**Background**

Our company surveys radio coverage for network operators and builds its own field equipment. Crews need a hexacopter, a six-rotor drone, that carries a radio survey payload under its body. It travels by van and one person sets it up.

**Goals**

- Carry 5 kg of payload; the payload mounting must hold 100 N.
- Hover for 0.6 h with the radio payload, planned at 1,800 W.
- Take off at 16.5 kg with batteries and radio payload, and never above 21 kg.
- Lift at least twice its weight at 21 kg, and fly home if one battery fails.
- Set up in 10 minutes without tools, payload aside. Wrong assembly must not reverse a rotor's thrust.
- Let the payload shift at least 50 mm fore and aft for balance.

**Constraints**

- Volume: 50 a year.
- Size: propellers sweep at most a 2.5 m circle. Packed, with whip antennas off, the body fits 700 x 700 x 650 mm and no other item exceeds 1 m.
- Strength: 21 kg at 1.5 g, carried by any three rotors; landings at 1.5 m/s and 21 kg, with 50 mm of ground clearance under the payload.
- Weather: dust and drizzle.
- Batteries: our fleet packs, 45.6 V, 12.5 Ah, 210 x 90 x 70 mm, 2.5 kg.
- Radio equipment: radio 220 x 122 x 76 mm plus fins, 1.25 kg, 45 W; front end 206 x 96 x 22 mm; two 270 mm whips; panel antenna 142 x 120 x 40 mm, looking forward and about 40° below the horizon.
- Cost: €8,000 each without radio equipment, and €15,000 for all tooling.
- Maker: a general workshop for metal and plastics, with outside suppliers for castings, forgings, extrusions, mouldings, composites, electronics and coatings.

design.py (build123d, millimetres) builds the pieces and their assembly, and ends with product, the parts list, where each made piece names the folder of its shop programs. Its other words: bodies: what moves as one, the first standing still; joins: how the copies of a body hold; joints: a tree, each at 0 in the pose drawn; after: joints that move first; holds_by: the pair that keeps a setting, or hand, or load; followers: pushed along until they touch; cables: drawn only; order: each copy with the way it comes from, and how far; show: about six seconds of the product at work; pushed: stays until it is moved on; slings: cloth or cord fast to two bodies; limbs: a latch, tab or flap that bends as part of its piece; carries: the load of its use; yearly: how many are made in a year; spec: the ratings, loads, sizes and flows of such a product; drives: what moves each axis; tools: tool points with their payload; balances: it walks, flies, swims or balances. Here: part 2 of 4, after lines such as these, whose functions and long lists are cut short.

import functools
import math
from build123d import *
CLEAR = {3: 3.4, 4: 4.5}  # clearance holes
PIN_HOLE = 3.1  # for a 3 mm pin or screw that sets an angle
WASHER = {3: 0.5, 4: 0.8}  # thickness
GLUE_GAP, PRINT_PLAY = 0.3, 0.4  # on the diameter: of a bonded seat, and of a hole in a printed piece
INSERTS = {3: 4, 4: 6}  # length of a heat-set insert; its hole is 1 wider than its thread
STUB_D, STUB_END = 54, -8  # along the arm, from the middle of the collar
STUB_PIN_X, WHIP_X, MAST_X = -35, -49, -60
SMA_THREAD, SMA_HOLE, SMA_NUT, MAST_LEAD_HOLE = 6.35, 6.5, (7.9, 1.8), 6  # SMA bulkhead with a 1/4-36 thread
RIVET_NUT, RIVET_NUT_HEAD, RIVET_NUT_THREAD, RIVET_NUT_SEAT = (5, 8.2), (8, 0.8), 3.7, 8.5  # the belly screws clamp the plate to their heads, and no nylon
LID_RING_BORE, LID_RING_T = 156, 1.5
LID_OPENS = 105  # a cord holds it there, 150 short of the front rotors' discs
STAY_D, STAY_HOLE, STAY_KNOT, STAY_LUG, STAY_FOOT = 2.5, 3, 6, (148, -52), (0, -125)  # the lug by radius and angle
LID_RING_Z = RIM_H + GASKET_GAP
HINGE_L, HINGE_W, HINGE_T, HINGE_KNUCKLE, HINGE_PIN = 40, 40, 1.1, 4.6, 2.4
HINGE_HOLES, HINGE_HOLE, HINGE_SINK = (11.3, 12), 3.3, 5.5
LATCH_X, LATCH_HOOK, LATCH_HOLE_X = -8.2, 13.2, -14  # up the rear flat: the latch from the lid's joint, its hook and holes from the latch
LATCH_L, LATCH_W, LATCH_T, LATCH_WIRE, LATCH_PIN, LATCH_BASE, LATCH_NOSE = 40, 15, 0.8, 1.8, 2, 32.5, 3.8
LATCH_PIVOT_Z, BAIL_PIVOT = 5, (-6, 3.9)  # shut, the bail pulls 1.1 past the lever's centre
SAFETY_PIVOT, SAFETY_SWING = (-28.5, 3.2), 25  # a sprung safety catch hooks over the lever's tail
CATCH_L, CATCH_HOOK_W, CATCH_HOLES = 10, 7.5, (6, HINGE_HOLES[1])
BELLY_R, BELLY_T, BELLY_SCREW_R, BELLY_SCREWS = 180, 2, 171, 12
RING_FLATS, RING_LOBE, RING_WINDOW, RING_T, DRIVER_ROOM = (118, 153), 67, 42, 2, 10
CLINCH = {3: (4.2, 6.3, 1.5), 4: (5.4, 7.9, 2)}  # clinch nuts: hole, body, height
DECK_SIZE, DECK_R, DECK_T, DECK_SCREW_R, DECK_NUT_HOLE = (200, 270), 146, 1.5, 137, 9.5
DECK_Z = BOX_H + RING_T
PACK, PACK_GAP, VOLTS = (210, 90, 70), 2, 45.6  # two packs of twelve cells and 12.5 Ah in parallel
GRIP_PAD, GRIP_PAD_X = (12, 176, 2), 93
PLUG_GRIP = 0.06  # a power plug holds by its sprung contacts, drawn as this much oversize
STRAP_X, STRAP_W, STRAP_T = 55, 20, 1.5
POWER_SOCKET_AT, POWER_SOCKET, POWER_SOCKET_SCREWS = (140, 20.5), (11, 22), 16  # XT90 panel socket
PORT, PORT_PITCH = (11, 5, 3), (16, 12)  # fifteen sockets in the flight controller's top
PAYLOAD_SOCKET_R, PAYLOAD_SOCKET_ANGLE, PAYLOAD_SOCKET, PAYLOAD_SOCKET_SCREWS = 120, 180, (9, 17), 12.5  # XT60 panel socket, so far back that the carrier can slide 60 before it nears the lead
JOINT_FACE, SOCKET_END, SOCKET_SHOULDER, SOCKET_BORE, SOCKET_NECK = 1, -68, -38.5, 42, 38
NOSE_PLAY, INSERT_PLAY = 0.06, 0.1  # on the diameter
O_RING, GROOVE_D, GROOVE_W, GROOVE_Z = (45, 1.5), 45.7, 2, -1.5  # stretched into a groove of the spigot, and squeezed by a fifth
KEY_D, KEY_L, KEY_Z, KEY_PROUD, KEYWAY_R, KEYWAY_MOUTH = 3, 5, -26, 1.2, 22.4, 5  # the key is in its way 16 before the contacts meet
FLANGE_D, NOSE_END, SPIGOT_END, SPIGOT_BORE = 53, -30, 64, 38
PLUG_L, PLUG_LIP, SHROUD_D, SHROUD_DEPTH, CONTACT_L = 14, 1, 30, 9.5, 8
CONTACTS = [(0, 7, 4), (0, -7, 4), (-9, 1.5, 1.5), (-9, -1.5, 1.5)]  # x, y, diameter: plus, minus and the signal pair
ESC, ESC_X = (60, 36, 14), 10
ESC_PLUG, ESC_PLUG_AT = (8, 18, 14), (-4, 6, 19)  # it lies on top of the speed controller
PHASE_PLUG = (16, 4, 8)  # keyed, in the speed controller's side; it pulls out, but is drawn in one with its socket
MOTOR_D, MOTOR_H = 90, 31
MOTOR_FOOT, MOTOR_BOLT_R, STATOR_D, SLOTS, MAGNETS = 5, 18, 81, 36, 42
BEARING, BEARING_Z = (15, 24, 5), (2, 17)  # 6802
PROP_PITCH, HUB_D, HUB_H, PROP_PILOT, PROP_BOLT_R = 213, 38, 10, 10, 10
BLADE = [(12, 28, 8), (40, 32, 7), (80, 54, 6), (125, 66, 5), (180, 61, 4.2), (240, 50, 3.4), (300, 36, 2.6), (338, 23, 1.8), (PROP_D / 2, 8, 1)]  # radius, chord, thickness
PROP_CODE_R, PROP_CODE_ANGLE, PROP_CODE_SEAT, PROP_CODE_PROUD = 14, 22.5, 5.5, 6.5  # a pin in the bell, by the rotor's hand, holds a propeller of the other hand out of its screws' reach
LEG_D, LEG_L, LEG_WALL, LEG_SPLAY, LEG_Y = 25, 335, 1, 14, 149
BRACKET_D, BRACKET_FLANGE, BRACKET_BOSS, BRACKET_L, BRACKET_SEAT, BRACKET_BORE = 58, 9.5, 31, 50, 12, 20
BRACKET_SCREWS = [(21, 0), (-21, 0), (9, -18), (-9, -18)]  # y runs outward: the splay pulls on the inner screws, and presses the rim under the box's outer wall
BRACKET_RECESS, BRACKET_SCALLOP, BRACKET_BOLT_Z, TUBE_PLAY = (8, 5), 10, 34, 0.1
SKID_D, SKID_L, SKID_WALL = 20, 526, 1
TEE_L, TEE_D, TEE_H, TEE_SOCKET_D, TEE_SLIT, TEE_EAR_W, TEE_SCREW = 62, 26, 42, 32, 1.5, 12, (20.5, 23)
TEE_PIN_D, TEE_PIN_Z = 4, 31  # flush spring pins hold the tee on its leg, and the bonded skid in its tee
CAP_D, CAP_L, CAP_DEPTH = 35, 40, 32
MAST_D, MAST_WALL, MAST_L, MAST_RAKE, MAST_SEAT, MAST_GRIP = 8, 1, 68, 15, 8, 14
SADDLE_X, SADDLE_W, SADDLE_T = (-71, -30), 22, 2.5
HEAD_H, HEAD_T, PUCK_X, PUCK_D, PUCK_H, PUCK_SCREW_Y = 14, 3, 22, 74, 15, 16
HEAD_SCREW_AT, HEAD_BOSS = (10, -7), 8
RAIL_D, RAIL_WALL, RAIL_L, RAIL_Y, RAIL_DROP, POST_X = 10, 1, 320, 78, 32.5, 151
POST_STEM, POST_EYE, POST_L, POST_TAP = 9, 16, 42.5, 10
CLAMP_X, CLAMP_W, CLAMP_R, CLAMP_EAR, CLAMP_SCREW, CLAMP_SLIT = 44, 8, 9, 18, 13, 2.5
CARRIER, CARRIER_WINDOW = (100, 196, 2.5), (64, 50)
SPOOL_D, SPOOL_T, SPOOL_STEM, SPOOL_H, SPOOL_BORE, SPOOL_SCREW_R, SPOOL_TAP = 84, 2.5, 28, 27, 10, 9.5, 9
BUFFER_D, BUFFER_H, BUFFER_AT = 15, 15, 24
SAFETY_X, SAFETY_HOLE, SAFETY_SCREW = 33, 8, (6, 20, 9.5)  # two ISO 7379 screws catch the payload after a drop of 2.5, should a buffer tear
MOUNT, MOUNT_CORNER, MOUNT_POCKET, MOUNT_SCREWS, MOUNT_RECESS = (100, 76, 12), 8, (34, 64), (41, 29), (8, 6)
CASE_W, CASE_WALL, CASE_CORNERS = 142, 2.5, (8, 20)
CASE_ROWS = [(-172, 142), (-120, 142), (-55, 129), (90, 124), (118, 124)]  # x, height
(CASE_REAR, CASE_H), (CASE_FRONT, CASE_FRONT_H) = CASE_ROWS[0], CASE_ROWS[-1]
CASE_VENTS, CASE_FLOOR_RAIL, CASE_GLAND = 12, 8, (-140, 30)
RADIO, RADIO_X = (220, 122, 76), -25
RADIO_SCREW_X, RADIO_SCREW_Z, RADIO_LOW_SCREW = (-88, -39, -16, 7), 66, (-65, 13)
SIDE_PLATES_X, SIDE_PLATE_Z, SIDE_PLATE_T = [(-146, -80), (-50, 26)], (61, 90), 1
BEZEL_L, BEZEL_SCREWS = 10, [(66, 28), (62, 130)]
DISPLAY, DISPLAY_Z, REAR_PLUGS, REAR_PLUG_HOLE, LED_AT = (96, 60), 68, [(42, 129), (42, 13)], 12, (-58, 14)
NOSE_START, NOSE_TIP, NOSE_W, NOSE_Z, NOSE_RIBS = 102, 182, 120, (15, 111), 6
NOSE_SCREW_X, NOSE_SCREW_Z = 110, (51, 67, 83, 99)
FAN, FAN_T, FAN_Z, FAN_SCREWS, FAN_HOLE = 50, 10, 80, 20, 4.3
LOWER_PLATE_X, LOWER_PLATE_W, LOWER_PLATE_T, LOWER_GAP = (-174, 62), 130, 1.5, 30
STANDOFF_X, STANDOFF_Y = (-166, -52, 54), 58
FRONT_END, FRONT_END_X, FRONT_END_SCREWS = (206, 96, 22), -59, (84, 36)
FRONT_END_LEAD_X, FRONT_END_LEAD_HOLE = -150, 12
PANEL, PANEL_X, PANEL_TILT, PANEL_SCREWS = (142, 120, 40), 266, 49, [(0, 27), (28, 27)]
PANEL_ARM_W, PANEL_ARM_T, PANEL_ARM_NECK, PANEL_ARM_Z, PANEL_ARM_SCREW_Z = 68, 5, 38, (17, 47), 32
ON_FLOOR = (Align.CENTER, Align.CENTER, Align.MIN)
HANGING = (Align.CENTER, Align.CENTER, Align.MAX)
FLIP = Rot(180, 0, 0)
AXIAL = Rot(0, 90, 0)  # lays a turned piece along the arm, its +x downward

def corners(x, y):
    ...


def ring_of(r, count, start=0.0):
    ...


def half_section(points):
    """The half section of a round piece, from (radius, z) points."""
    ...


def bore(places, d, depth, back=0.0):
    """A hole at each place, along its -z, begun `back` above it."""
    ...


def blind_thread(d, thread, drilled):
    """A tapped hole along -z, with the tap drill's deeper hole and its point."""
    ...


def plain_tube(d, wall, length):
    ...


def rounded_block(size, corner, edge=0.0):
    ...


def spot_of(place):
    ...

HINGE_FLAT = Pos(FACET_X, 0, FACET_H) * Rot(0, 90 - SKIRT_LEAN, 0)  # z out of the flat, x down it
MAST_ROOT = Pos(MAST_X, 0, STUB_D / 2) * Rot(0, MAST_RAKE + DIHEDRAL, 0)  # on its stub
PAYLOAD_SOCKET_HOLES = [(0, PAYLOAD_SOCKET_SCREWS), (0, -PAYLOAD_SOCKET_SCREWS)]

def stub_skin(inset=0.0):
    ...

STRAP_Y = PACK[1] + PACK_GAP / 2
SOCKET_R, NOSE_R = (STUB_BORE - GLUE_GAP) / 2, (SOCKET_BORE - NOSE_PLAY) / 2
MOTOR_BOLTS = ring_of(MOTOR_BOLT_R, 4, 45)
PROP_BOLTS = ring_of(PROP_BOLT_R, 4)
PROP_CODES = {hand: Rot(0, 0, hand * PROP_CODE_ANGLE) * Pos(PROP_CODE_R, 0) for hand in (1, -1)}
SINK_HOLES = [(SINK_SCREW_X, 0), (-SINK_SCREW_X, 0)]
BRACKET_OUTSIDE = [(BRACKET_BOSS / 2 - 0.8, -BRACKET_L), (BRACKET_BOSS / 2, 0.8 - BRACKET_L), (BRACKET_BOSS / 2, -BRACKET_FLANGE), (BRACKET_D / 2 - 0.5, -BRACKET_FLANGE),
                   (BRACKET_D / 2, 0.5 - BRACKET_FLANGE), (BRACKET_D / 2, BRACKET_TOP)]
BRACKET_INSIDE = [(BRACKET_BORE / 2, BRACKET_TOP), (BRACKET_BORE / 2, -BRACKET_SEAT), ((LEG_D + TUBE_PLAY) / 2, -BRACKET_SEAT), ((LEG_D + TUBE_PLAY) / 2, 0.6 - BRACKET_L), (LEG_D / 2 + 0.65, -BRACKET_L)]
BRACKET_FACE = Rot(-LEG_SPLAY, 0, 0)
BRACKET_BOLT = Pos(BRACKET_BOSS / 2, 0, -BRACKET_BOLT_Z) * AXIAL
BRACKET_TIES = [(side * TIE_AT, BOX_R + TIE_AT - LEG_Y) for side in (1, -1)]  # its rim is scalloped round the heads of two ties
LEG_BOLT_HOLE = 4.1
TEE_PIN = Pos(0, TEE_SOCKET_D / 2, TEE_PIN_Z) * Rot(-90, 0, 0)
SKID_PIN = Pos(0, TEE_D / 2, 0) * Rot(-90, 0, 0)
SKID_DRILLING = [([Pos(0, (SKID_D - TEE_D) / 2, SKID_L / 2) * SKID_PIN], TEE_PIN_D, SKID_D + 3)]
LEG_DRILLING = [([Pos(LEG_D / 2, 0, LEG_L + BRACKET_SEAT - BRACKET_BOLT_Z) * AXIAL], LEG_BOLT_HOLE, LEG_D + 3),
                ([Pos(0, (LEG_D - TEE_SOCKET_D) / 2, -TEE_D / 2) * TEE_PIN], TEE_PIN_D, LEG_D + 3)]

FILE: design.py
def make_leg_bracket():
    with BuildPart() as bracket:
        revolve(half_section(BRACKET_OUTSIDE + BRACKET_INSIDE), Axis.Z)
        split(bisect_by=Plane(BRACKET_FACE), keep=Keep.BOTTOM)
        add(bore([BRACKET_FACE * Pos(x, y) for x, y in BRACKET_SCREWS], CLEAR[4], 2 * BRACKET_FLANGE, back=1), mode=Mode.SUBTRACT)
        add(bore([BRACKET_FACE * Pos(x, y, -BRACKET_RECESS[1]) for x, y in BRACKET_SCREWS], BRACKET_RECESS[0], 2 * BRACKET_FLANGE), mode=Mode.SUBTRACT)
        add(bore([BRACKET_FACE * Pos(x, y) for x, y in BRACKET_TIES], BRACKET_SCALLOP, 2 * BRACKET_FLANGE, back=1), mode=Mode.SUBTRACT)
        add(bore([BRACKET_BOLT], LEG_BOLT_HOLE, BRACKET_BOSS + 1, back=1), mode=Mode.SUBTRACT)
    return bracket.part


def make_leg():
    with BuildPart() as leg:
        add(plain_tube(LEG_D, LEG_WALL, LEG_L))
        for places, d, depth in LEG_DRILLING:
            add(bore(places, d, depth, back=1), mode=Mode.SUBTRACT)
    return leg.part


def make_skid():
    with BuildPart() as skid:
        add(plain_tube(SKID_D, SKID_WALL, SKID_L))
        for places, d, depth in SKID_DRILLING:
            add(bore(places, d, depth, back=1), mode=Mode.SUBTRACT)
    return skid.part


def make_skid_tee():
    """Slit down to the skid, so that two screws pinch the leg. The skid is bonded in after that, and pinned."""
    x, z = TEE_SCREW
    with BuildPart() as tee:
        Cylinder(TEE_D / 2, TEE_L, rotation=(0, 90, 0))
        chamfer(tee.edges().filter_by(GeomType.CIRCLE), 1)
        with BuildSketch(Plane.XY.offset(4)):
            Ellipse(TEE_SOCKET_D / 2, TEE_D / 2 - 1.5)
        with BuildSketch(Plane.XY.offset(TEE_D / 2 - 2)):
            Circle(TEE_SOCKET_D / 2)
        loft()
        with Locations((0, 0, TEE_D / 2 - 2)):
            Cylinder(TEE_SOCKET_D / 2, TEE_H - TEE_D / 2 + 2, align=ON_FLOOR)
        with BuildSketch(Plane.XZ) as ears:
            Polygon((-x - 7, 5), (x + 7, 5), (x + 5, z + 3), (x - 8, TEE_H - 4), (8 - x, TEE_H - 4), (-x - 5, z + 3), align=None)
            fillet(ears.vertices().group_by(Axis.Y)[1], 5)
        extrude(amount=TEE_EAR_W / 2, both=True)
        Cylinder((SKID_D + PRINT_PLAY) / 2, TEE_L, rotation=(0, 90, 0), mode=Mode.SUBTRACT)
        seat = (LEG_D + PRINT_PLAY) / 2
        revolve(half_section([(0, TEE_D / 2), (seat, TEE_D / 2), (seat, TEE_H - 0.8), (seat + 0.8, TEE_H), (0, TEE_H)]), Axis.Z, mode=Mode.SUBTRACT)
        Box(TEE_L, TEE_SLIT, TEE_H, align=ON_FLOOR, mode=Mode.SUBTRACT)
        with Locations((x, 0, z), (-x, 0, z)):
            Cylinder(CLEAR[3] / 2, TEE_D, rotation=(90, 0, 0), mode=Mode.SUBTRACT)
        add(bore([TEE_PIN, SKID_PIN], TEE_PIN_D + PRINT_PLAY, TEE_SOCKET_D + 1, back=1), mode=Mode.SUBTRACT)
    return tee.part


def cap_skin():
    with BuildPart(mode=Mode.PRIVATE) as cap:
        with BuildSketch(Plane.XZ) as section:
            Polygon((0, 0), (SKID_D / 2 + 2.5, 0), (CAP_D / 2, 9), (CAP_D / 2, CAP_L), (0, CAP_L), align=None)
            fillet(section.vertices().group_by(Axis.X)[-1].sort_by(Axis.Y)[-1], 13)
            fillet(section.vertices().group_by(Axis.X)[-1].sort_by(Axis.Y)[0], 9)
            with Locations((CAP_D / 2 + 0.5, 15), (CAP_D / 2 + 0.5, 22)):
                Circle(1.5, mode=Mode.SUBTRACT)
        revolve(axis=Axis.Z)
    return cap.part


CAP_BORE = SKID_D - 1  # it grips the skid


def make_skid_cap():
    with BuildPart() as cap:
        add(cap_skin())
        Cylinder(CAP_BORE / 2, CAP_DEPTH, align=ON_FLOOR, mode=Mode.SUBTRACT)
    return cap.part


# ================================================================ mast
MAST_SOCKET_D = MAST_D + 5
HEAD_SCREW = Rot(0, MAST_RAKE, 0) * Pos(HEAD_SCREW_AT[0], 0, HEAD_SCREW_AT[1]) * AXIAL


def make_mast_foot():
    """A saddle on the stub, in the arm's coordinates."""
    with BuildPart() as foot:
        with Locations(Pos(SADDLE_X[0], 0, 0) * AXIAL):
            Cylinder(STUB_D / 2 + SADDLE_T, SADDLE_X[1] - SADDLE_X[0], align=ON_FLOOR)
        with BuildSketch():
            with Locations((sum(SADDLE_X) / 2, 0)):
                RectangleRounded(SADDLE_X[1] - SADDLE_X[0] - 1, SADDLE_W, 8)
        extrude(amount=STUB_D, mode=Mode.INTERSECT)
        with Locations(MAST_ROOT * Pos(0, 0, -4)):
            Cone(MAST_SOCKET_D / 2 + 2, MAST_SOCKET_D / 2, MAST_SEAT + MAST_GRIP + 4, align=ON_FLOOR)
        add(stub_skin(-0.05), mode=Mode.SUBTRACT)  # glue line
        top = MAST_ROOT * Pos(0, 0, MAST_SEAT + MAST_GRIP)
        add(bore([top], MAST_D + PRINT_PLAY, MAST_GRIP), mode=Mode.SUBTRACT)
        add(bore([top], MAST_LEAD_HOLE, 2 * MAST_GRIP), mode=Mode.SUBTRACT)
        add(bore([Pos(STUB_PIN_X, 0, STUB_D / 2)], CLEAR[3], 2, back=2 * SADDLE_T), mode=Mode.SUBTRACT)
    return foot.part


def make_mast():
    with BuildPart() as mast:
        add(plain_tube(MAST_D, MAST_WALL, MAST_L))
    return mast.part


def make_mast_head():
    """The origin is the mast's upper end; the platform is level."""
    raked = Rot(0, MAST_RAKE, 0)
    with BuildPart() as head:
        with BuildSketch(Plane.XY.offset(HEAD_H - HEAD_T)):
            with Locations((PUCK_X - 3, 0)):
                Circle(PUCK_SCREW_Y + 11)
        extrude(amount=HEAD_T)
        with BuildSketch(Plane.XY.offset(-4)):
            RectangleRounded(18, 22, 4)
        with BuildSketch(Plane.XY.offset(HEAD_H - 1)):
            with Locations((4, 0)):
                RectangleRounded(24, 26, 4)
        loft()
        with Locations(raked):
            Cylinder(MAST_SOCKET_D / 2, MAST_GRIP, align=HANGING)
        with Locations(HEAD_SCREW):  # boss for a set screw, which holds the puck's heading
            Cylinder(HEAD_BOSS / 2, HEAD_SCREW_AT[0], align=HANGING)
        add(bore([HEAD_SCREW], 4, HEAD_SCREW_AT[0], back=2), mode=Mode.SUBTRACT)
        add(bore([raked], MAST_D + PRINT_PLAY, MAST_GRIP), mode=Mode.SUBTRACT)
        add(bore([raked], MAST_LEAD_HOLE, 1, back=2 * HEAD_H), mode=Mode.SUBTRACT)
        add(bore([Pos(PUCK_X, side * PUCK_SCREW_Y, HEAD_H) for side in (1, -1)], CLEAR[3], HEAD_T), mode=Mode.SUBTRACT)
    return head.part


# ================================================================ payload hanger
POST_OUTSIDE = [(POST_EYE / 2 - 2.5, -POST_L), (POST_EYE / 2, 2.5 - POST_L), (POST_EYE / 2, 6.5 - RAIL_DROP), (POST_STEM / 2, 10 - RAIL_DROP), (POST_STEM / 2, -0.4), (POST_STEM / 2 - 0.4, 0)]
POST_EYE_HOLE = Pos(POST_EYE / 2, 0, -RAIL_DROP) * AXIAL
POST_DRILL_DEPTH = POST_TAP + 3


def make_rail_post():
    with BuildPart() as post:
        revolve(half_section([(0, -POST_L), *POST_OUTSIDE, (0, 0)]), Axis.Z)
        add(blind_thread(4, POST_TAP, POST_DRILL_DEPTH), mode=Mode.SUBTRACT)
        add(bore([POST_EYE_HOLE], RAIL_D + TUBE_PLAY, POST_EYE + 1, back=1), mode=Mode.SUBTRACT)
        add(bore([Pos(0, 0, -POST_L) * FLIP], 4, POST_L - RAIL_DROP), mode=Mode.SUBTRACT)
    return post.part


def make_payload_rail():
    with BuildPart() as rail:
        add(plain_tube(RAIL_D, RAIL_WALL, RAIL_L))
    return rail.part


def clamp_outline():
    with BuildSketch(mode=Mode.PRIVATE) as outline:
        with Locations((-CLAMP_R, 0)):
            Rectangle(CLAMP_R + CLAMP_EAR, 2 * CLAMP_R, align=(Align.MIN, Align.CENTER))
        fillet(outline.vertices().group_by(Axis.X)[0], CLAMP_R - 2)
        fillet(outline.vertices().group_by(Axis.X)[-1], 1)
    return outline.sketch


def make_rail_clamp():
    """z runs along the rail. Its ear looks outward, so that a driver passes the payload's side to the one screw that holds the carrier and draws the slit shut."""
    with BuildPart() as clamp:
        extrude(clamp_outline(), CLAMP_W)
        Cylinder((RAIL_D + TUBE_PLAY) / 2, 3 * CLAMP_W, mode=Mode.SUBTRACT)
        Box(2 * CLAMP_EAR, CLAMP_SLIT, 3 * CLAMP_W, align=(Align.MIN, Align.CENTER, Align.CENTER), mode=Mode.SUBTRACT)
        below = Pos(CLAMP_SCREW, -CLAMP_R, CLAMP_W / 2) * Rot(90, 0, 0)
        add(bore([below], CLEAR[3], CLAMP_R), mode=Mode.SUBTRACT)
        add(bore([below], 3, 2 * CLAMP_R), mode=Mode.SUBTRACT)
    return clamp.part


CLAMP_HOLES = corners(CLAMP_X, RAIL_Y + CLAMP_SCREW)
SPOOL_HOLES = ring_of(SPOOL_SCREW_R, 4, 45)
BUFFER_HOLES = corners(BUFFER_AT, BUFFER_AT)
SAFETY_HOLES = [(SAFETY_X, 0), (-SAFETY_X, 0)]
SPOOL_OUTSIDE = [(SPOOL_D / 2 - 0.4, 0), (SPOOL_D / 2, 0.4), (SPOOL_D / 2, SPOOL_T - 0.4), (SPOOL_D / 2 - 0.4, SPOOL_T), (SPOOL_STEM / 2 + 3, SPOOL_T), (SPOOL_STEM / 2, SPOOL_T + 3),
                 (SPOOL_STEM / 2, SPOOL_H - 0.4), (SPOOL_STEM / 2 - 0.4, SPOOL_H)]


def make_carrier_plate():
    with BuildPart() as plate:
        with BuildSketch():
            RectangleRounded(CARRIER[0], CARRIER[1], 6)
            with Locations((0, CARRIER[1] / 4 + 8), (0, -CARRIER[1] / 4 - 8)):
                RectangleRounded(*CARRIER_WINDOW, 8, mode=Mode.SUBTRACT)
            Circle(SPOOL_BORE / 2, mode=Mode.SUBTRACT)
            for spots, d in ((CLAMP_HOLES, 3), (SPOOL_HOLES, 4)):
                with Locations(*spots):
                    Circle(CLEAR[d] / 2, mode=Mode.SUBTRACT)
        extrude(amount=CARRIER[2])
    return plate.part


def make_hanger_spool():
    with BuildPart() as spool:
        revolve(half_section([*SPOOL_OUTSIDE, (SPOOL_BORE / 2, SPOOL_H), (SPOOL_BORE / 2, 0)]), Axis.Z)
        with Locations(*[(x, y, SPOOL_H) for x, y in SPOOL_HOLES]):
            add(blind_thread(4, SPOOL_TAP, SPOOL_TAP + 3), mode=Mode.SUBTRACT)
        add(bore([Pos(x, y, SPOOL_T) for x, y in BUFFER_HOLES], CLEAR[4], SPOOL_T), mode=Mode.SUBTRACT)
        add(bore([Pos(x, y, SPOOL_T) for x, y in SAFETY_HOLES], SAFETY_HOLE, SPOOL_T), mode=Mode.SUBTRACT)
    return spool.part


def make_mounting_plate():
    with BuildPart() as plate:
        add(rounded_block(MOUNT, MOUNT_CORNER))
        add(rounded_block((*MOUNT_POCKET, MOUNT[2]), 6), mode=Mode.SUBTRACT)
        screws = [Pos(x, y, MOUNT[2]) for x, y in corners(*MOUNT_SCREWS)]
        add(bore(screws, CLEAR[4], MOUNT[2]), mode=Mode.SUBTRACT)
        add(bore(screws, *MOUNT_RECESS), mode=Mode.SUBTRACT)
        add(bore([Pos(x, y, MOUNT[2]) for x, y in BUFFER_HOLES], 4, MOUNT[2]), mode=Mode.SUBTRACT)
        add(bore([Pos(x, y, MOUNT[2]) for x, y in SAFETY_HOLES], 5, MOUNT[2]), mode=Mode.SUBTRACT)
    return plate.part


# ================================================================ radio payload
def case_section(x, height, grow=0.0):
    with BuildSketch(Plane.YZ.offset(x), mode=Mode.PRIVATE) as section:
        with Locations((0, height / 2)):
            Rectangle(CASE_W + 2 * grow, height + 2 * grow)
        fillet(section.vertices().group_by(Axis.Y)[0], CASE_CORNERS[0] + grow)
        fillet(section.vertices().group_by(Axis.Y)[-1], CASE_CORNERS[1] + grow)
    return section.sketch


def case_skin(grow=0.0):
    with BuildPart(mode=Mode.PRIVATE) as skin:
        loft([case_section(x, height, grow) for x, height in CASE_ROWS], ruled=True)
    return skin.part


def on_sides(spots, y):
    """Places at (x, z) on both sides, z outward."""
    return [Pos(x, side * y, z) * Rot(-90 * side, 0, 0) for side in (1, -1) for x, z in spots]


def on_rear(spots, x):
    return [Pos(x, y, z) * Rot(0, -90, 0) for y, z in spots]


BEZEL_HOLES = [(side * y, z) for y, z in BEZEL_SCREWS for side in (1, -1)]
NOSE_HOLES = [(NOSE_SCREW_X, z) for z in NOSE_SCREW_Z]
RADIO_HOLES = [*[(x, RADIO_SCREW_Z) for x in RADIO_SCREW_X], RADIO_LOW_SCREW]
RADIO_SCREW_SEATS = on_sides(RADIO_HOLES, CASE_W / 2 + SIDE_PLATE_T)
STANDOFF_HOLES = [(x, side * STANDOFF_Y) for side in (1, -1) for x in STANDOFF_X]
CASE_INSERTS_M3 = on_rear(BEZEL_HOLES, CASE_REAR) + on_sides(NOSE_HOLES, CASE_W / 2) + [Pos(x, y) * FLIP for x, y in STANDOFF_HOLES]
CASE_INSERTS_M4 = [Pos(x, y, CASE_H) for x, y in corners(*MOUNT_SCREWS)]
GLAND_SEAT = Pos(*CASE_GLAND, CASE_H)


def make_payload_case():
    half = CASE_W / 2
    with BuildPart() as case:
        add(case_skin())
        with Locations((0, 0, CASE_H - 22)):  # pad for the mounting plate
            add(rounded_block((MOUNT[0], MOUNT[1], 22), MOUNT_CORNER))
        with BuildSketch(Plane.XZ):  # frame, ribs and bands on both sides
            with Locations((-65, 51)):
                RectangleRounded(32, 80, 4)
                RectangleRounded(22, 70, 2, mode=Mode.SUBTRACT)
            for x0, x1, z in ((-150, 98, 13), (-14, 98, 40), (-14, 98, 51), (-150, -80, 58), (30, 98, 88)):
                with Locations(((x0 + x1) / 2, z)):
                    Rectangle(x1 - x0, 4)
            with Locations((-151, 60)):
                Rectangle(4, 98)
            with Locations(RADIO_LOW_SCREW):
                Circle(4.7)
        extrude(amount=half + 2, both=True)
        with BuildSketch(Plane.XZ):  # raised plates on each side of the frame
            for x0, x1 in SIDE_PLATES_X:
                with Locations(((x0 + x1) / 2, sum(SIDE_PLATE_Z) / 2)):
                    Rectangle(x1 - x0, SIDE_PLATE_Z[1] - SIDE_PLATE_Z[0])
        extrude(amount=half + SIDE_PLATE_T, both=True)
        add(case_skin(-CASE_WALL), mode=Mode.SUBTRACT)
        with Locations((0, 0, CASE_H - CASE_WALL)):
            Box(MOUNT[0] - 32, MOUNT[1] - 6, 24, align=HANGING, mode=Mode.SUBTRACT)
        for side in (1, -1):  # floor rails and wall pads that the radio slides between
            with Locations(((CASE_REAR + CASE_FRONT) / 2, side * STANDOFF_Y, 1)):
                Box(CASE_FRONT - CASE_REAR, 8, CASE_FLOOR_RAIL - 1, align=ON_FLOOR)
            pad = half - 1 - (RADIO[1] + PRINT_PLAY) / 2
            with Locations(*[(x, side * (half - 1 - pad / 2), z) for x, z in RADIO_HOLES]):
                Box(10, pad, 9)
            with Locations((NOSE_SCREW_X, side * (half - 4.5), sum(NOSE_SCREW_Z) / len(NOSE_SCREW_Z))):
                Box(10, 7, NOSE_SCREW_Z[-1] - NOSE_SCREW_Z[0] + 8)
        with Locations(*on_rear(BEZEL_HOLES, CASE_REAR)):
            Cylinder(4.5, 10, align=HANGING)
        with Locations((CASE_REAR + 10, 0, 86)):  # air inlets
            with Locations(*[(0, 0, 5.5 * (k - (CASE_VENTS - 1) / 2)) for k in range(CASE_VENTS)]):
                Box(12, 2 * CASE_W, 2.5, mode=Mode.SUBTRACT)
        add(bore(CASE_INSERTS_M3, 4, INSERTS[3] + 2.5), mode=Mode.SUBTRACT)
        add(bore(CASE_INSERTS_M4, 5, INSERTS[4] + 3), mode=Mode.SUBTRACT)
        add(bore(RADIO_SCREW_SEATS, CLEAR[3], 12), mode=Mode.SUBTRACT)
        add(bore(RADIO_SCREW_SEATS, 6.4, 0, back=2), mode=Mode.SUBTRACT)
        add(bore([GLAND_SEAT], 12 + PRINT_PLAY, 12), mode=Mode.SUBTRACT)
        add(bore([Pos(FRONT_END_LEAD_X, 0) * FLIP], FRONT_END_LEAD_HOLE, 4), mode=Mode.SUBTRACT)
    return case.part


BEZEL_FACE = CASE_REAR - BEZEL_L
DISPLAY_RIM = 4


def make_payload_bezel():
    with BuildPart() as bezel:
        extrude(case_section(CASE_REAR, CASE_H), -BEZEL_L)
        fillet(bezel.faces().sort_by(Axis.X)[0].edges(), 3)
        extrude(case_section(CASE_REAR, CASE_H, -CASE_WALL), CASE_WALL - BEZEL_L, mode=Mode.SUBTRACT)
        with BuildSketch(Plane.YZ.offset(BEZEL_FACE)):
            with Locations((0, DISPLAY_Z)):
                RectangleRounded(DISPLAY[0] + 14, DISPLAY[1] + 14, 8)
        extrude(amount=-3)
        with Locations(*on_rear(BEZEL_HOLES, BEZEL_FACE + 1)):
            Cylinder(4.2, BEZEL_L - 1, align=HANGING)
        with BuildSketch(Plane.YZ.offset(BEZEL_FACE)):
            with Locations((0, DISPLAY_Z)):
                RectangleRounded(*DISPLAY, 3)
        extrude(amount=BEZEL_L, both=True, mode=Mode.SUBTRACT)
        add(bore(on_rear(BEZEL_HOLES, BEZEL_FACE + 2), CLEAR[3], BEZEL_L), mode=Mode.SUBTRACT)
        add(bore(on_rear(BEZEL_HOLES, BEZEL_FACE - 1), 6.2, 3), mode=Mode.SUBTRACT)
        add(bore(on_rear(REAR_PLUGS, BEZEL_FACE), REAR_PLUG_HOLE + PRINT_PLAY, 4), mode=Mode.SUBTRACT)
        add(bore(on_rear([LED_AT], BEZEL_FACE), 5 + PRINT_PLAY, 4), mode=Mode.SUBTRACT)
    return bezel.part


NOSE_GROW = CASE_WALL + PRINT_PLAY
FAN_HOLES = [Pos(NOSE_TIP, y, FAN_Z + z) * AXIAL for y, z in corners(FAN_SCREWS, FAN_SCREWS)]
NOSE_INSERTS = [Pos(NOSE_TIP, side * PANEL_SCREWS[0][1], PANEL_ARM_SCREW_Z) * AXIAL for side in (1, -1)]


def make_payload_nose():
    low, high = NOSE_Z
    middle, step = (low + high) / 2, CASE_FRONT + CASE_WALL
    with BuildPart() as nose:
        extrude(case_section(NOSE_START, CASE_FRONT_H, NOSE_GROW), step - NOSE_START)
        with BuildSketch(Plane.YZ.offset(step)):
            with Locations((0, middle)):
                RectangleRounded(NOSE_W, high - low, 6)
                with GridLocations(0, 15, 1, NOSE_RIBS):
                    RectangleRounded(NOSE_W + 8, 6, 2)
                with GridLocations(18, 0, NOSE_RIBS, 1):
                    RectangleRounded(6, high - low + 6, 2)
        extrude(amount=NOSE_TIP - step)
        extrude(case_section(NOSE_START, CASE_FRONT_H, PRINT_PLAY), CASE_FRONT - NOSE_START, mode=Mode.SUBTRACT)
        with BuildSketch(Plane.YZ.offset(CASE_FRONT)):
            with Locations((0, middle)):
                RectangleRounded(NOSE_W - 4, high - low - 4, 4)
        extrude(amount=NOSE_TIP - CASE_WALL - CASE_FRONT, mode=Mode.SUBTRACT)
        with Locations(*NOSE_INSERTS):
            Cylinder(5.5, 11, align=HANGING)
        with Locations(*[(NOSE_TIP - 1, side * PANEL_SCREWS[0][1], low + 1) for side in (1, -1)]):  # ribs carry the panel's weight into the floor
            Box(10, 3, PANEL_ARM_Z[1] - low, align=(Align.MAX, Align.CENTER, Align.MIN))
        with Locations(*[(NOSE_TIP, 0, FAN_Z + 6 * k) for k in range(-2, 3)]):  # air outlet
            Box(10, 42, 3.5, mode=Mode.SUBTRACT)
        add(bore(NOSE_INSERTS, 5, INSERTS[4] + 3), mode=Mode.SUBTRACT)
        add(bore(FAN_HOLES, CLEAR[4], 4), mode=Mode.SUBTRACT)
        add(bore(on_sides(NOSE_HOLES, CASE_W / 2 + NOSE_GROW), CLEAR[3], 4), mode=Mode.SUBTRACT)
    return nose.part


FRONT_END_HOLES = [(FRONT_END_X + x, y) for x, y in corners(*FRONT_END_SCREWS)]


def make_lower_plate():
    with BuildPart() as plate:
        with BuildSketch():
            with Locations((sum(LOWER_PLATE_X) / 2, 0)):
                RectangleRounded(LOWER_PLATE_X[1] - LOWER_PLATE_X[0], LOWER_PLATE_W, 4)
            with Locations((FRONT_END_X, 0)):
                with GridLocations(0, 22, 1, 3):
                    SlotOverall(140, 10, mode=Mode.SUBTRACT)
            with Locations(*STANDOFF_HOLES, *FRONT_END_HOLES):
                Circle(CLEAR[3] / 2, mode=Mode.SUBTRACT)
        extrude(amount=LOWER_PLATE_T)
    return plate.part


PANEL_BACK = Pos(PANEL_X, 0, 0) * Rot(0, 180 - PANEL_TILT, 0) * Pos(0, 0, -PANEL[2] / 2)  # z is the way it looks, x runs down it
PANEL_HOLES = [(x, side * y) for x, y in PANEL_SCREWS for side in (1, -1)]


def make_panel_bracket():
    low, high = PANEL_ARM_Z
    top, bottom = ((PANEL_BACK * Pos(x, 0, -1)).position for x in (-6, 32))
    with BuildPart() as bracket:
        with BuildSketch(Plane.YZ.offset(NOSE_TIP)):
            with Locations((0, (low + high) / 2)):
                RectangleRounded(PANEL_ARM_W, high - low, 5)
        extrude(amount=PANEL_ARM_T)
        with BuildSketch(Plane(PANEL_BACK)):
            with Locations((sum(x for x, _ in PANEL_SCREWS) / 2, 0)):
                RectangleRounded(44, PANEL_ARM_W, 5)
        extrude(amount=-PANEL_ARM_T)
        with BuildSketch(Plane.XZ) as neck:
            Polygon((NOSE_TIP + 1, low), (NOSE_TIP + 12, low - 3), (bottom.X, bottom.Z), (top.X, top.Z), (NOSE_TIP + 28, high - 8), (NOSE_TIP + 1, high - 2), align=None)
            with Locations((NOSE_TIP + 38, 16)):
                Circle(9, mode=Mode.SUBTRACT)
        extrude(amount=PANEL_ARM_NECK / 2, both=True)
        add(bore(NOSE_INSERTS, CLEAR[4], 0, back=PANEL_ARM_T), mode=Mode.SUBTRACT)
        add(bore([PANEL_BACK * Pos(x, y) for x, y in PANEL_HOLES], CLEAR[4], PANEL_ARM_T), mode=Mode.SUBTRACT)
    return bracket.part


# ================================================================ bought: standard parts
def screw_shank(d, length):
    return [(0, -length), (0.38 * d, -length), (d / 2, 0.12 * d - length), (d / 2, 0)]


def hex_socket(across, top, depth):
    with BuildPart(mode=Mode.PRIVATE) as socket:
        with BuildSketch(Plane.XY.offset(top)):
            RegularPolygon(across / 2, 6, major_radius=False)
        extrude(amount=-depth)
    return socket.part


@functools.cache
def make_button_screw(d, length):  # ISO 7380
    head, height, key = {3: (5.7, 1.65, 2), 4: (7.6, 2.2, 2.5)}[d]
    with BuildPart() as screw:
        revolve(half_section([*screw_shank(d, length), (head / 2, 0), (head / 2, 0.15 * height), (0.45 * head, 0.4 * height), (0.23 * head, height), (0, height)]), Axis.Z)
        add(hex_socket(key, height, 0.6 * height), mode=Mode.SUBTRACT)
    return screw.part


@functools.cache
def make_cap_screw(d, length):  # ISO 4762
    head, key = {3: (5.5, 2.5), 4: (7, 3)}[d]
    with BuildPart() as screw:
        revolve(half_section([*screw_shank(d, length), (head / 2, 0), (head / 2, 0.9 * d), (0.45 * head, d), (0, d)]), Axis.Z)
        add(hex_socket(key, d, 0.55 * d), mode=Mode.SUBTRACT)
    return screw.part


@functools.cache
def make_set_screw(d, length):  # ISO 4026
    with BuildPart() as screw:
        revolve(half_section([*screw_shank(d, length), (0, 0)]), Axis.Z)
        add(hex_socket(d / 2, 0, 0.4 * d), mode=Mode.SUBTRACT)
    return screw.part


@functools.cache
def make_lock_nut(d):  # ISO 10511
    across, height = {3: (5.5, 2.4), 4: (7, 3.2)}[d]
    with BuildPart() as nut:
        with BuildSketch():
            RegularPolygon(across / 2, 6, major_radius=False)
        extrude(amount=height)
        Cylinder(0.47 * across, d + 1, align=ON_FLOOR)
        Cylinder(d / 2, 4 * d, mode=Mode.SUBTRACT)
    return nut.part


@functools.cache
def make_washer(d):  # ISO 7089
    inside, outside = {3: (3.2, 7), 4: (4.3, 9)}[d]
    return plain_tube(outside, (outside - inside) / 2, WASHER[d])


SUNK_L = 8


def make_countersunk_screw():  # ISO 7046, M3
    cone = (HINGE_SINK - 3) / 2
    with BuildPart() as screw:
        revolve(half_section([*screw_shank(3, SUNK_L)[:-1], (1.5, -cone), (HINGE_SINK / 2, 0), (0, 0)]), Axis.Z)
        with PolarLocations(0, 2, angular_range=180):
            Box(2.8, 0.6, 1.2, align=HANGING, mode=Mode.SUBTRACT)
    return screw.part


def make_safety_screw():  # ISO 7379, M5
    d, shoulder, end = SAFETY_SCREW
    with BuildPart() as screw:
        revolve(half_section([*screw_shank(5, end)[:-1], (2.5, -2.4), (1.9, -2.4), (1.9, 0), (d / 2, 0), (d / 2, shoulder), (5, shoulder), (5, shoulder + 4.1), (4.6, shoulder + 4.5),
                              (0, shoulder + 4.5)]), Axis.Z)
        add(hex_socket(3, shoulder + 4.5, 2.4), mode=Mode.SUBTRACT)
    return screw.part


@functools.cache
def make_insert(d):
    with BuildPart() as insert:
        Cylinder((d + 1) / 2, INSERTS[d], align=HANGING)
        Cylinder(d / 2, 3 * INSERTS[d], mode=Mode.SUBTRACT)
    return insert.part


@functools.cache
def make_clinch_nut(d):
    hole, body, height = CLINCH[d]
    with BuildPart() as nut:
        revolve(half_section([(d / 2, -0.9), (hole / 2, -0.9), (hole / 2, 0), (body / 2, 0), (body / 2, height), (d / 2, height)]), Axis.Z)
    return nut.part


def make_rivet_nut():  # M3, before its neck is upset behind the wall
    (d, length), (head, head_t) = RIVET_NUT, RIVET_NUT_HEAD
    neck = RIVET_NUT_THREAD - length
    with BuildPart() as nut:
        revolve(half_section([(1.5, -length), (d / 2 - 0.4, -length), (d / 2, 0.4 - length), (d / 2, 0), (head / 2, 0), (head / 2, head_t), (1.85, head_t), (1.85, neck), (1.5, neck)]), Axis.Z)
    return nut.part


@functools.cache
def make_dowel(d, length):  # ISO 2338
    with BuildPart() as dowel:
        Cylinder(d / 2, length, align=ON_FLOOR)
        chamfer(dowel.edges().filter_by(GeomType.CIRCLE), 0.3)
    return dowel.part


def make_spring_pin(length):  # ISO 8752, as it sits in its hole; free it is 0.5 larger
    with BuildPart() as pin:
        Cylinder(TEE_PIN_D / 2 + 0.03, length, align=HANGING)
        chamfer(pin.edges().filter_by(GeomType.CIRCLE), 0.3)
        Cylinder(TEE_PIN_D / 2 - 0.8, length, align=HANGING, mode=Mode.SUBTRACT)
        Box(TEE_PIN_D, 0.3, length, align=(Align.MIN, Align.CENTER, Align.MAX), mode=Mode.SUBTRACT)
    return pin.part


@functools.cache
def make_o_ring():
    with BuildPart() as ring:
        Torus(sum(O_RING) / 2, O_RING[1] / 2)
    return ring.part


STUD_L = 6


@functools.cache
def make_standoff(length, stud=False):  # M3, 5.5 across flats
    with BuildPart() as standoff:
        with BuildSketch():
            RegularPolygon(5.5 / 2, 6, major_radius=False)
        extrude(amount=length)
        if stud:
            Cylinder(1.5, STUD_L, align=HANGING)
        add(bore([Pos(0, 0, length)], 3, STUD_L if stud else length), mode=Mode.SUBTRACT)
    return standoff.part


@functools.cache
def make_buffer():
    with BuildPart() as buffer:
        revolve(half_section([*screw_shank(4, 10), (BUFFER_D / 2, 0), (BUFFER_D / 2, 1.5), (BUFFER_D / 2 - 1, BUFFER_H / 2), (BUFFER_D / 2, BUFFER_H - 1.5), (BUFFER_D / 2, BUFFER_H),
                              (2, BUFFER_H), (2, BUFFER_H - 4), (0, BUFFER_H - 4)]), Axis.Z)
    return buffer.part


def make_gland():
    with BuildPart() as gland:
        revolve(half_section([(3, -8), (6, -8), (6, 5.5), (8.3, 5.5), (8.3, 17), (6, 22), (3, 22)]), Axis.Z)
        with BuildSketch():
            RegularPolygon(7.5, 6, major_radius=False)
            Circle(3, mode=Mode.SUBTRACT)
        extrude(amount=3.5)
    return gland.part


def make_led():
    with BuildPart() as led:
        Cylinder(2.5, 8.6, align=ON_FLOOR)
        fillet(led.edges().sort_by(Axis.Z)[-1], 2.4)
        Cylinder(2.9, 1, align=ON_FLOOR)
        Box(3, 0.5, 4, align=HANGING)
    return led.part


def make_safety_switch():
    with BuildPart() as switch:
        revolve(half_section([(0, -14), (4.75, -14), (4.75, -BELLY_T), (3.5, -BELLY_T), (3.5, 3), (2, 3), (2, 8), (0, 8)]), Axis.Z)
    return switch.part


def make_panel_nut(d, across, height):
    with BuildPart() as nut:
        with BuildSketch():
            RegularPolygon(across / 2, 6, major_radius=False)
            Circle(d / 2, mode=Mode.SUBTRACT)
        extrude(amount=height)
    return nut.part


def hinge_leaf(side, knuckles):
    width, pitch = (HINGE_W - HINGE_KNUCKLE) / 2 - 0.2, HINGE_L / 3
    with BuildPart(mode=Mode.PRIVATE) as leaf:
        with Locations((side * (HINGE_W - width) / 2, 0)):
            Box(width, HINGE_L, HINGE_T, align=ON_FLOOR)
        fillet(leaf.edges().filter_by(Axis.Z).group_by(Axis.X)[-1 if side > 0 else 0], HINGE_T / 2)
        for k in knuckles:
            wide = pitch if k else pitch - 0.15
            with Locations((side * (HINGE_KNUCKLE / 4 + 0.1), k * pitch)):
                Box(HINGE_KNUCKLE / 2 + 0.2, wide, HINGE_T, align=ON_FLOOR)
            with Locations((0, k * pitch, HINGE_KNUCKLE / 2)):
                Cylinder(HINGE_KNUCKLE / 2, wide, rotation=(90, 0, 0))
        with Locations(*[(side * HINGE_HOLES[0], way * HINGE_HOLES[1], HINGE_T) for way in (1, -1)]):
            CounterSinkHole(HINGE_HOLE / 2, HINGE_SINK / 2, counter_sink_angle=90)
    return leaf.part


def make_hinge_fixed_leaf():
    with BuildPart() as leaf:
        add(hinge_leaf(-1, (-1, 1)))
        with Locations(*[(0, way * HINGE_L / 2, HINGE_KNUCKLE / 2) for way in (1, -1)]):
            Cylinder(HINGE_PIN / 2 + 0.12, 0.8, rotation=(90, 0, 0), mode=Mode.SUBTRACT)
        with Locations((0, 0, HINGE_KNUCKLE / 2)):
            Cylinder(HINGE_PIN / 2, HINGE_L, rotation=(90, 0, 0))
    return leaf.part


def make_hinge_moving_leaf():
    with BuildPart() as leaf:
        add(hinge_leaf(1, (0,)))
        with Locations((0, 0, HINGE_KNUCKLE / 2)):
            Cylinder(HINGE_PIN / 2 + 0.03, HINGE_L, rotation=(90, 0, 0), mode=Mode.SUBTRACT)
    return leaf.part


LEVER_W = LATCH_W - 2 * LATCH_WIRE - 2

def make_latch_base():
    wide, ear = LEVER_W - 2 * LATCH_T - 0.3, LATCH_NOSE - LATCH_T - 0.3
    with BuildPart() as base:
        with Locations(((ear - LATCH_BASE) / 2, 0)):
            Box(LATCH_BASE + ear, wide, LATCH_T, align=ON_FLOOR)
        with BuildSketch(Plane.XZ):
            with Locations((0, LATCH_PIVOT_Z)):
                Circle(ear)
            Rectangle(2 * ear, LATCH_PIVOT_Z, align=(Align.CENTER, Align.MIN))
            with Locations((SAFETY_PIVOT[0], 0)):
                Rectangle(4, SAFETY_PIVOT[1] + 2, align=(Align.CENTER, Align.MIN))
        extrude(amount=wide / 2, both=True)
        with Locations((0, 0, LATCH_T)):
            Box(3 * LATCH_BASE, wide - 2 * LATCH_T, LATCH_L, align=ON_FLOOR, mode=Mode.SUBTRACT)
        with BuildSketch():  # wings, so that the screws lie beside the lever
            with Locations((LATCH_HOLE_X, 0)):
                SlotCenterToCenter(2 * HINGE_HOLES[1], 9, rotation=90)
                with GridLocations(0, 2 * HINGE_HOLES[1], 1, 2):
                    Circle(CLEAR[3] / 2, mode=Mode.SUBTRACT)
        extrude(amount=LATCH_T)
        with Locations((0, 0, LATCH_PIVOT_Z)):
            Cylinder(LATCH_PIN / 2, LEVER_W + 1.4, rotation=(90, 0, 0))
        with Locations(*[(0, side * (LEVER_W / 2 + 0.4), LATCH_PIVOT_Z) for side in (1, -1)]):
            Cylinder(0.8 * LATCH_PIN, 0.6, rotation=(90, 0, 0))
        with Locations((SAFETY_PIVOT[0], 0, SAFETY_PIVOT[1])):
            Cylinder(LATCH_PIN / 2, wide, rotation=(90, 0, 0))
    return base.part


def make_safety_catch():  # the latch's own torsion spring holds it shut, and is left out
    """The origin is its pivot. The lever's tail pushes it back by its ramp; swung back by a thumb, its heel meets the base."""
    with BuildPart() as catch:
        with BuildSketch(Plane.XZ):
            Polygon((-3.5, -1), (1.5, -1), (1.5, 7.4), (4.9, 7.4), (4.9, 7.8), (1.5, 12), (-2.5, 12.5), (-2.5, 11.5), (-0.5, 10), (-0.5, 2), (-3.5, 0), align=None)
            Circle(2)
            Circle(LATCH_PIN / 2 + 0.05, mode=Mode.SUBTRACT)
        extrude(amount=LEVER_W / 2 - 2 * LATCH_T - 0.25, both=True)
    return catch.part


def make_latch_lever():
    top, tail = LATCH_PIVOT_Z + LATCH_NOSE, LATCH_HOOK + LATCH_WIRE - LATCH_L
    with BuildPart() as lever:
        with BuildSketch(Plane.XZ):
            for spot, r in (((0, LATCH_PIVOT_Z), LATCH_NOSE), (BAIL_PIVOT, LATCH_WIRE / 2 + LATCH_T), ((0.72 * tail, top - LATCH_T), LATCH_T)):
                with Locations(spot):
                    Circle(r)
            make_hull()
        extrude(amount=LEVER_W / 2, both=True)
        with Locations((0, 0, top - LATCH_T)):
            Box(4 * LATCH_L, LEVER_W - 2 * LATCH_T, LATCH_L, align=HANGING, mode=Mode.SUBTRACT)
        with Locations((LATCH_L / 2, 0, top)):
            Box(LATCH_L, LEVER_W - 2 * LATCH_T, 4 * LATCH_T, mode=Mode.SUBTRACT)
        with BuildSketch(Plane.XZ):
            Polygon((0.7 * tail, top - LATCH_T), (0.7 * tail, top), (0.85 * tail, top), (tail, top + 2 * LATCH_T), (tail, top + LATCH_T), (0.85 * tail, top - LATCH_T), align=None)
        extrude(amount=LEVER_W / 2, both=True)
        for (x, z), d in (((0, LATCH_PIVOT_Z), LATCH_PIN), (BAIL_PIVOT, LATCH_WIRE)):
            with Locations((x, 0, z)):
                Cylinder(d / 2 + 0.05, 2 * LEVER_W, rotation=(90, 0, 0), mode=Mode.SUBTRACT)
    return lever.part


def make_latch_bail():
    (x, z), y, end = BAIL_PIVOT, (LATCH_W - LATCH_WIRE) / 2, LATCH_HOOK + LATCH_WIRE / 2 + 0.25
    back, inner = x - LATCH_WIRE / 2, LEVER_W / 2 - LATCH_T
    with BuildPart() as bail:
        with BuildLine():
            path = FilletPolyline((back, -y, z), (end, -y, z), (end, y, z), (back, y, z), radius=1.3 * LATCH_WIRE)
        with BuildSketch(Plane((back, -y, z), x_dir=(0, 1, 0), z_dir=(1, 0, 0))):
            Circle(LATCH_WIRE / 2)
        sweep(path=path)
        with Locations(*[(x, side * (y + inner) / 2, z) for side in (1, -1)]):
            Cylinder(LATCH_WIRE / 2 - 0.02, y - inner, rotation=(90, 0, 0))
    return bail.part


def make_catch_plate():
    top = BAIL_PIVOT[1] + 0.75 * LATCH_WIRE
    with BuildPart() as plate:
        with Locations((CATCH_L / 2, 0)):
            Box(CATCH_L, LATCH_W, LATCH_T, align=ON_FLOOR)
        with BuildSketch():  # wings, so that the screws lie beside the bail
            with Locations((CATCH_HOLES[0], 0)):
                SlotCenterToCenter(2 * CATCH_HOLES[1], 7.5, rotation=90)
        extrude(amount=LATCH_T)
        with BuildSketch(Plane.XZ):
            Polygon((-LATCH_T, 0), (0, 0), (0, top - 0.6), (1, top + 0.4), (1 - 0.7 * LATCH_T, top + 0.4 + 0.7 * LATCH_T), (-LATCH_T, top - 0.3), align=None)
        extrude(amount=CATCH_HOOK_W / 2, both=True)
        with Locations(*[(CATCH_HOLES[0], side * CATCH_HOLES[1]) for side in (1, -1)]):
            Cylinder(CLEAR[3] / 2, 4 * LATCH_T, mode=Mode.SUBTRACT)
    return plate.part


# ================================================================ bought: drives
def make_motor_base():
    inner, outer, width = BEARING
    with BuildPart() as base:
        with BuildSketch():
            Circle(STATOR_D / 2)
            with BuildSketch(mode=Mode.SUBTRACT):
                Circle(STATOR_D / 2 - 3)
                Circle(MOTOR_BOLT_R + 4.5, mode=Mode.SUBTRACT)
                for angle in (45, -45):
                    Rectangle(STATOR_D, 7, rotation=angle, mode=Mode.SUBTRACT)
        extrude(amount=MOTOR_FOOT)
        Cylinder(outer / 2 + 3, BEARING_Z[1] + width, align=ON_FLOOR)
        Cylinder(outer / 2 - 1.5, 2 * MOTOR_H, mode=Mode.SUBTRACT)
        Cylinder(outer / 2, BEARING_Z[0] + width, align=ON_FLOOR, mode=Mode.SUBTRACT)
        with Locations((0, 0, BEARING_Z[1])):
            Cylinder(outer / 2, width, align=ON_FLOOR, mode=Mode.SUBTRACT)
        with Locations(*MOTOR_BOLTS):
            Cylinder(2, 2 * MOTOR_FOOT, mode=Mode.SUBTRACT)
    return base.part


def make_motor_stator():
    with BuildPart() as stator:
        with BuildSketch(Plane.XY.offset(11)):  # laminations, on a spoked hub
            Circle(STATOR_D / 2)
            with PolarLocations(STATOR_D / 2, SLOTS, 180 / SLOTS):
                Rectangle(20, 1.8, mode=Mode.SUBTRACT)
            with PolarLocations(22, 6):
                Circle(4.5, mode=Mode.SUBTRACT)
            Circle(BEARING[1] / 2 + 3, mode=Mode.SUBTRACT)
        extrude(amount=8)
        with PolarLocations(STATOR_D / 2 - 5.5, SLOTS):  # coils
            with Locations((0, 0, 15)):
                Box(8, 3.4, 14)
    return stator.part


def make_motor_bearing():
    inner, outer, width = BEARING
    with BuildPart() as bearing:
        add(plain_tube(outer, (outer - inner) / 2, width))
        for z in (0, width):  # shields
            with Locations((0, 0, z - 0.3)):
                add(plain_tube(outer - 2.6, 1.8, 0.6), mode=Mode.SUBTRACT)
    return bearing.part


def make_motor_bell():
    r, shaft, top = MOTOR_D / 2, BEARING[0] / 2 - 0.02, MOTOR_H - 5
    with BuildPart() as bell:
        revolve(half_section([(0, 0.4), (shaft + 1.4, 0.4), (shaft + 1.4, BEARING_Z[0] - 0.05), (shaft, BEARING_Z[0] - 0.05), (shaft, BEARING_Z[1] + BEARING[2] + 0.05), (shaft + 1.4, BEARING_Z[1] + BEARING[2] + 0.05),
                              (shaft + 1.4, top - 2.5), (r - 2, top - 2.5), (r - 2, MOTOR_FOOT + 2), (r, MOTOR_FOOT + 2), (r, top - 2), (r - 2, top), (HUB_D / 2, top), (HUB_D / 2 - 2, MOTOR_H),
                              (PROP_PILOT / 2 - 0.03, MOTOR_H), (PROP_PILOT / 2 - 0.03, MOTOR_H + 4), (PROP_PILOT / 2 - 0.6, MOTOR_H + 4.6), (0, MOTOR_H + 4.6)]), Axis.Z)
        with PolarLocations(r - 2.7, MAGNETS):
            with Locations((0, 0, 15)):
                Box(2.4, 4.6, 10)
        with BuildSketch(Plane.XY.offset(top - 2.5)):  # cooling windows between six spokes
            Circle(r - 6)
            Circle(HUB_D / 2 + 2, mode=Mode.SUBTRACT)
            for angle in (0, 60, 120):
                Rectangle(MOTOR_D, 7, rotation=angle, mode=Mode.SUBTRACT)
        extrude(amount=3, mode=Mode.SUBTRACT)
        add(bore([Pos(x, y, MOTOR_H) for x, y in PROP_BOLTS], 3, 6.5), mode=Mode.SUBTRACT)
        add(bore([Pos(0, 0, MOTOR_H) * place for place in PROP_CODES.values()], PIN_HOLE, PROP_CODE_SEAT), mode=Mode.SUBTRACT)  # for either hand
    return bell.part


def blade_section(r, chord, thick, hand):
    """A cambered section at radius r, set to the propeller's pitch; the root fades into the hub."""
    angle = min(math.degrees(math.atan(PROP_PITCH / (2 * math.pi * r))), 20 * (r - BLADE[0][0]) / (BLADE[2][0] - BLADE[0][0]))
    place = Pos(r, 0, HUB_H / 2) * Rot(hand * angle, 0, 0)
    foil = [(-0.6, 0), (-0.25, 0.42), (0.12, 0.6), (0.34, 0.36), (0.4, 0), (0.33, -0.28), (0.1, -0.38), (-0.25, -0.24), (-0.6, -0.12)]
    points = [(place * Pos(0, hand * u * chord, v * thick)).position for u, v in foil]
    return Face(Wire([Edge.make_spline(points, parameters=list(range(len(points)))), Edge.make_line(points[-1], points[0])]))


def make_propeller(hand):
    """hand is 1 for one that turns anticlockwise, seen from above."""
    with BuildPart(mode=Mode.PRIVATE) as blade:
        loft([blade_section(*row, hand) for row in BLADE])
    with BuildPart() as propeller:
        Cylinder(HUB_D / 2, HUB_H, align=ON_FLOOR)
        with PolarLocations(0, 2):
            add(blade.part)
        Cylinder(PROP_PILOT / 2, 3 * HUB_H, mode=Mode.SUBTRACT)
        with Locations(*PROP_BOLTS):
            Cylinder(3.2 / 2, 3 * HUB_H, mode=Mode.SUBTRACT)
        add(bore([PROP_CODES[hand] * FLIP], CLEAR[3], PROP_CODE_PROUD + 0.5, back=1), mode=Mode.SUBTRACT)
    return propeller.part


def make_speed_controller():
    with BuildPart() as controller:
        with Locations((ESC_X, 0)):
            add(rounded_block(ESC, 3, 1.5))
        with Locations(Pos(*ESC_PLUG_AT) * AXIAL):
            Box(2 * (ESC_PLUG_AT[2] - ESC[2]), ESC_PLUG[1], 10, align=HANGING)
            Box(ESC_PLUG[0] - 2, ESC_PLUG[1] - 2, 7, align=HANGING, mode=Mode.SUBTRACT)
        with Locations((ESC_X + 14, ESC[1] / 2, ESC[2] / 2)):
            Box(PHASE_PLUG[0], 2 * PHASE_PLUG[1], PHASE_PLUG[2])
        with Locations(*SINK_HOLES):
            Cylinder(1.5, 7, align=ON_FLOOR, mode=Mode.SUBTRACT)
    return controller.part


# ================================================================ bought: electrics
RECEPTACLE_L = NOSE_END - PLUG_LIP - 0.3 - SOCKET_SHOULDER


def make_arm_receptacle():  # its sprung contacts float by 0.3 behind their funnels, and are left out
    top = RECEPTACLE_L + SHROUD_DEPTH
    with BuildPart() as receptacle:
        Cylinder(SHROUD_D / 2 - INSERT_PLAY, top, align=ON_FLOOR)
        chamfer(receptacle.edges().sort_by(Axis.Z)[-1], 1)
        Cylinder((SOCKET_BORE - INSERT_PLAY) / 2, RECEPTACLE_L, align=ON_FLOOR)
        Box(KEYWAY_R - 0.3, KEY_D, RECEPTACLE_L, align=(Align.MIN, Align.CENTER, Align.MIN))
        for x, y, d in CONTACTS:
            with Locations((x, y, top)):
                CounterSinkHole(d / 2 + 0.025, d / 2 + 0.6, CONTACT_L + 1, counter_sink_angle=60)
    return receptacle.part


def make_arm_plug():
    """z = 0 is the end of the spigot's nose. The pins lie back inside the shroud, and the key pin's inner end clocks the plug by its slot."""
    floor = SHROUD_DEPTH - PLUG_LIP
    with BuildPart() as plug:
        Cylinder((SPIGOT_BORE - INSERT_PLAY) / 2, PLUG_L, align=ON_FLOOR)
        Cylinder(NOSE_R - 0.7, PLUG_LIP, align=HANGING)
        with Locations((0, 0, floor)):
            Cylinder(SHROUD_D / 2, SHROUD_DEPTH, align=HANGING, mode=Mode.SUBTRACT)
        with Locations((NOSE_R + KEY_PROUD - KEY_L - 0.2, 0, KEY_Z - NOSE_END - KEY_D)):
            Box(KEY_L, KEY_D + 0.04, PLUG_L, align=(Align.MIN, Align.CENTER, Align.MIN), mode=Mode.SUBTRACT)
        for x, y, d in CONTACTS:
            with Locations((x, y, floor)):
                Cylinder(d / 2, CONTACT_L, align=HANGING)
        chamfer(plug.edges().filter_by(lambda e: abs(e.center().Z - floor + CONTACT_L) < 0.01), 0.4)
    return plug.part


def make_controller_plug():
    with BuildPart() as plug:
        add(rounded_block(ESC_PLUG, 1.5, 1))
        Box(ESC_PLUG[0] - 2 + PLUG_GRIP, ESC_PLUG[1] - 2 + PLUG_GRIP, 6.5, align=HANGING)
    return plug.part


def make_signal_plug():
    with BuildPart() as plug:
        add(rounded_block((PORT[0] + 1, PORT[1] + 1, PORT[2]), 0.5))
        Box(PORT[0] + PLUG_GRIP, PORT[1] + PLUG_GRIP, PORT[2] - 0.3, align=HANGING)
    return plug.part


def make_battery():
    with BuildPart() as pack:
        Box(*PACK, align=ON_FLOOR)
        fillet(pack.edges(), 4)
    return pack.part


def make_battery_strap():
    """z = 0 is the deck's underside."""
    height = DECK_T + GRIP_PAD[2] + PACK[2]
    with BuildPart() as strap:
        with BuildSketch(Plane.YZ):
            with Locations((0, height / 2)):
                RectangleRounded(2 * (STRAP_Y + STRAP_T), height + 2 * STRAP_T, 2)
                RectangleRounded(2 * STRAP_Y, height, 0.5, mode=Mode.SUBTRACT)
        extrude(amount=STRAP_W / 2, both=True)
    return strap.part


LID_AXIS = HINGE_FLAT * Pos(0, 0, HINGE_KNUCKLE / 2)
STAY_TOP = Rot(0, 0, STAY_LUG[1]) * Pos(STAY_LUG[0], 0, LID_RING_Z)
STAY_L = ((LID_AXIS * Rot(0, LID_OPENS, 0) * LID_AXIS.inverse() * STAY_TOP).position - Vector(*STAY_FOOT, DECK_Z + DECK_T)).length


def make_lid_stay():
    """A cord, knotted above the lid ring and under the deck. With the lid shut it lies in a loop beside the packs."""
    (x0, y0), (x1, y1), bend = spot_of(STAY_TOP), STAY_FOOT, 4
    top, low, loop_y = LID_RING_Z + LID_RING_T, DECK_Z + 9, y1 + 2 * bend + 1
    back = (STAY_L + 4 * (2 - math.pi / 2) * bend - (LID_RING_Z - low) - (loop_y - y1) - (low - DECK_Z - DECK_T) - x0 - x1) / 2
    with BuildPart() as stay:
        with BuildLine():
            path = FilletPolyline((x0, y0, top), (x0, y0, low), (-back, loop_y, low), (-back, y1, low), (x1, y1, low), (x1, y1, DECK_Z), radius=bend)
        with BuildSketch(Plane.XY.offset(top)):
            with Locations((x0, y0)):
                Circle(STAY_D / 2)
        sweep(path=path)
        with Locations((x0, y0, top + STAY_KNOT / 3), (x1, y1, DECK_Z - STAY_KNOT / 3)):
            Cylinder(STAY_KNOT / 2, 2 * STAY_KNOT / 3)
    return stay.part


SOCKET_FLANGE = 4
SOCKET_NUTS = [Pos(0, side * POWER_SOCKET_SCREWS, -RING_T) for side in (1, -1)]


def make_battery_socket():
    """z = 0 is the top ring's upper face."""
    with BuildPart() as socket:
        with Locations((0, 0, -RING_T - SOCKET_FLANGE)):
            add(rounded_block((POWER_SOCKET[0] + 3, 2 * POWER_SOCKET_SCREWS + 8, SOCKET_FLANGE), 3))
        with Locations((0, 0, 3)):
            Box(*POWER_SOCKET, 15, align=HANGING)
            Box(POWER_SOCKET[0] - 2, POWER_SOCKET[1] - 2, 9, align=HANGING, mode=Mode.SUBTRACT)
        add(bore(SOCKET_NUTS, 3, SOCKET_FLANGE), mode=Mode.SUBTRACT)
    return socket.part


def make_battery_plug():
    with BuildPart() as plug:
        add(rounded_block((*POWER_SOCKET, 18), 2, 1))
        Box(POWER_SOCKET[0] - 2 + PLUG_GRIP, POWER_SOCKET[1] - 2 + PLUG_GRIP, 8.5, align=HANGING)
    return plug.part


def make_payload_socket():
    """Its flange lies under the belly plate, at z = 0; +z is down."""
    with BuildPart() as socket:
        add(rounded_block((PAYLOAD_SOCKET[0] + 6, 2 * PAYLOAD_SOCKET_SCREWS + 8, 3), 3))
        add(rounded_block((PAYLOAD_SOCKET[0] + 6, PAYLOAD_SOCKET[1] + 2, 8), 2))
        with Locations(*PAYLOAD_SOCKET_HOLES):
            Cylinder(CLEAR[3] / 2, 8, mode=Mode.SUBTRACT)
        Box(*PAYLOAD_SOCKET, 8, align=HANGING)
        with Locations((0, 0, 8)):
            Box(PAYLOAD_SOCKET[0] - 2, PAYLOAD_SOCKET[1] - 2, 7, align=HANGING, mode=Mode.SUBTRACT)
    return socket.part
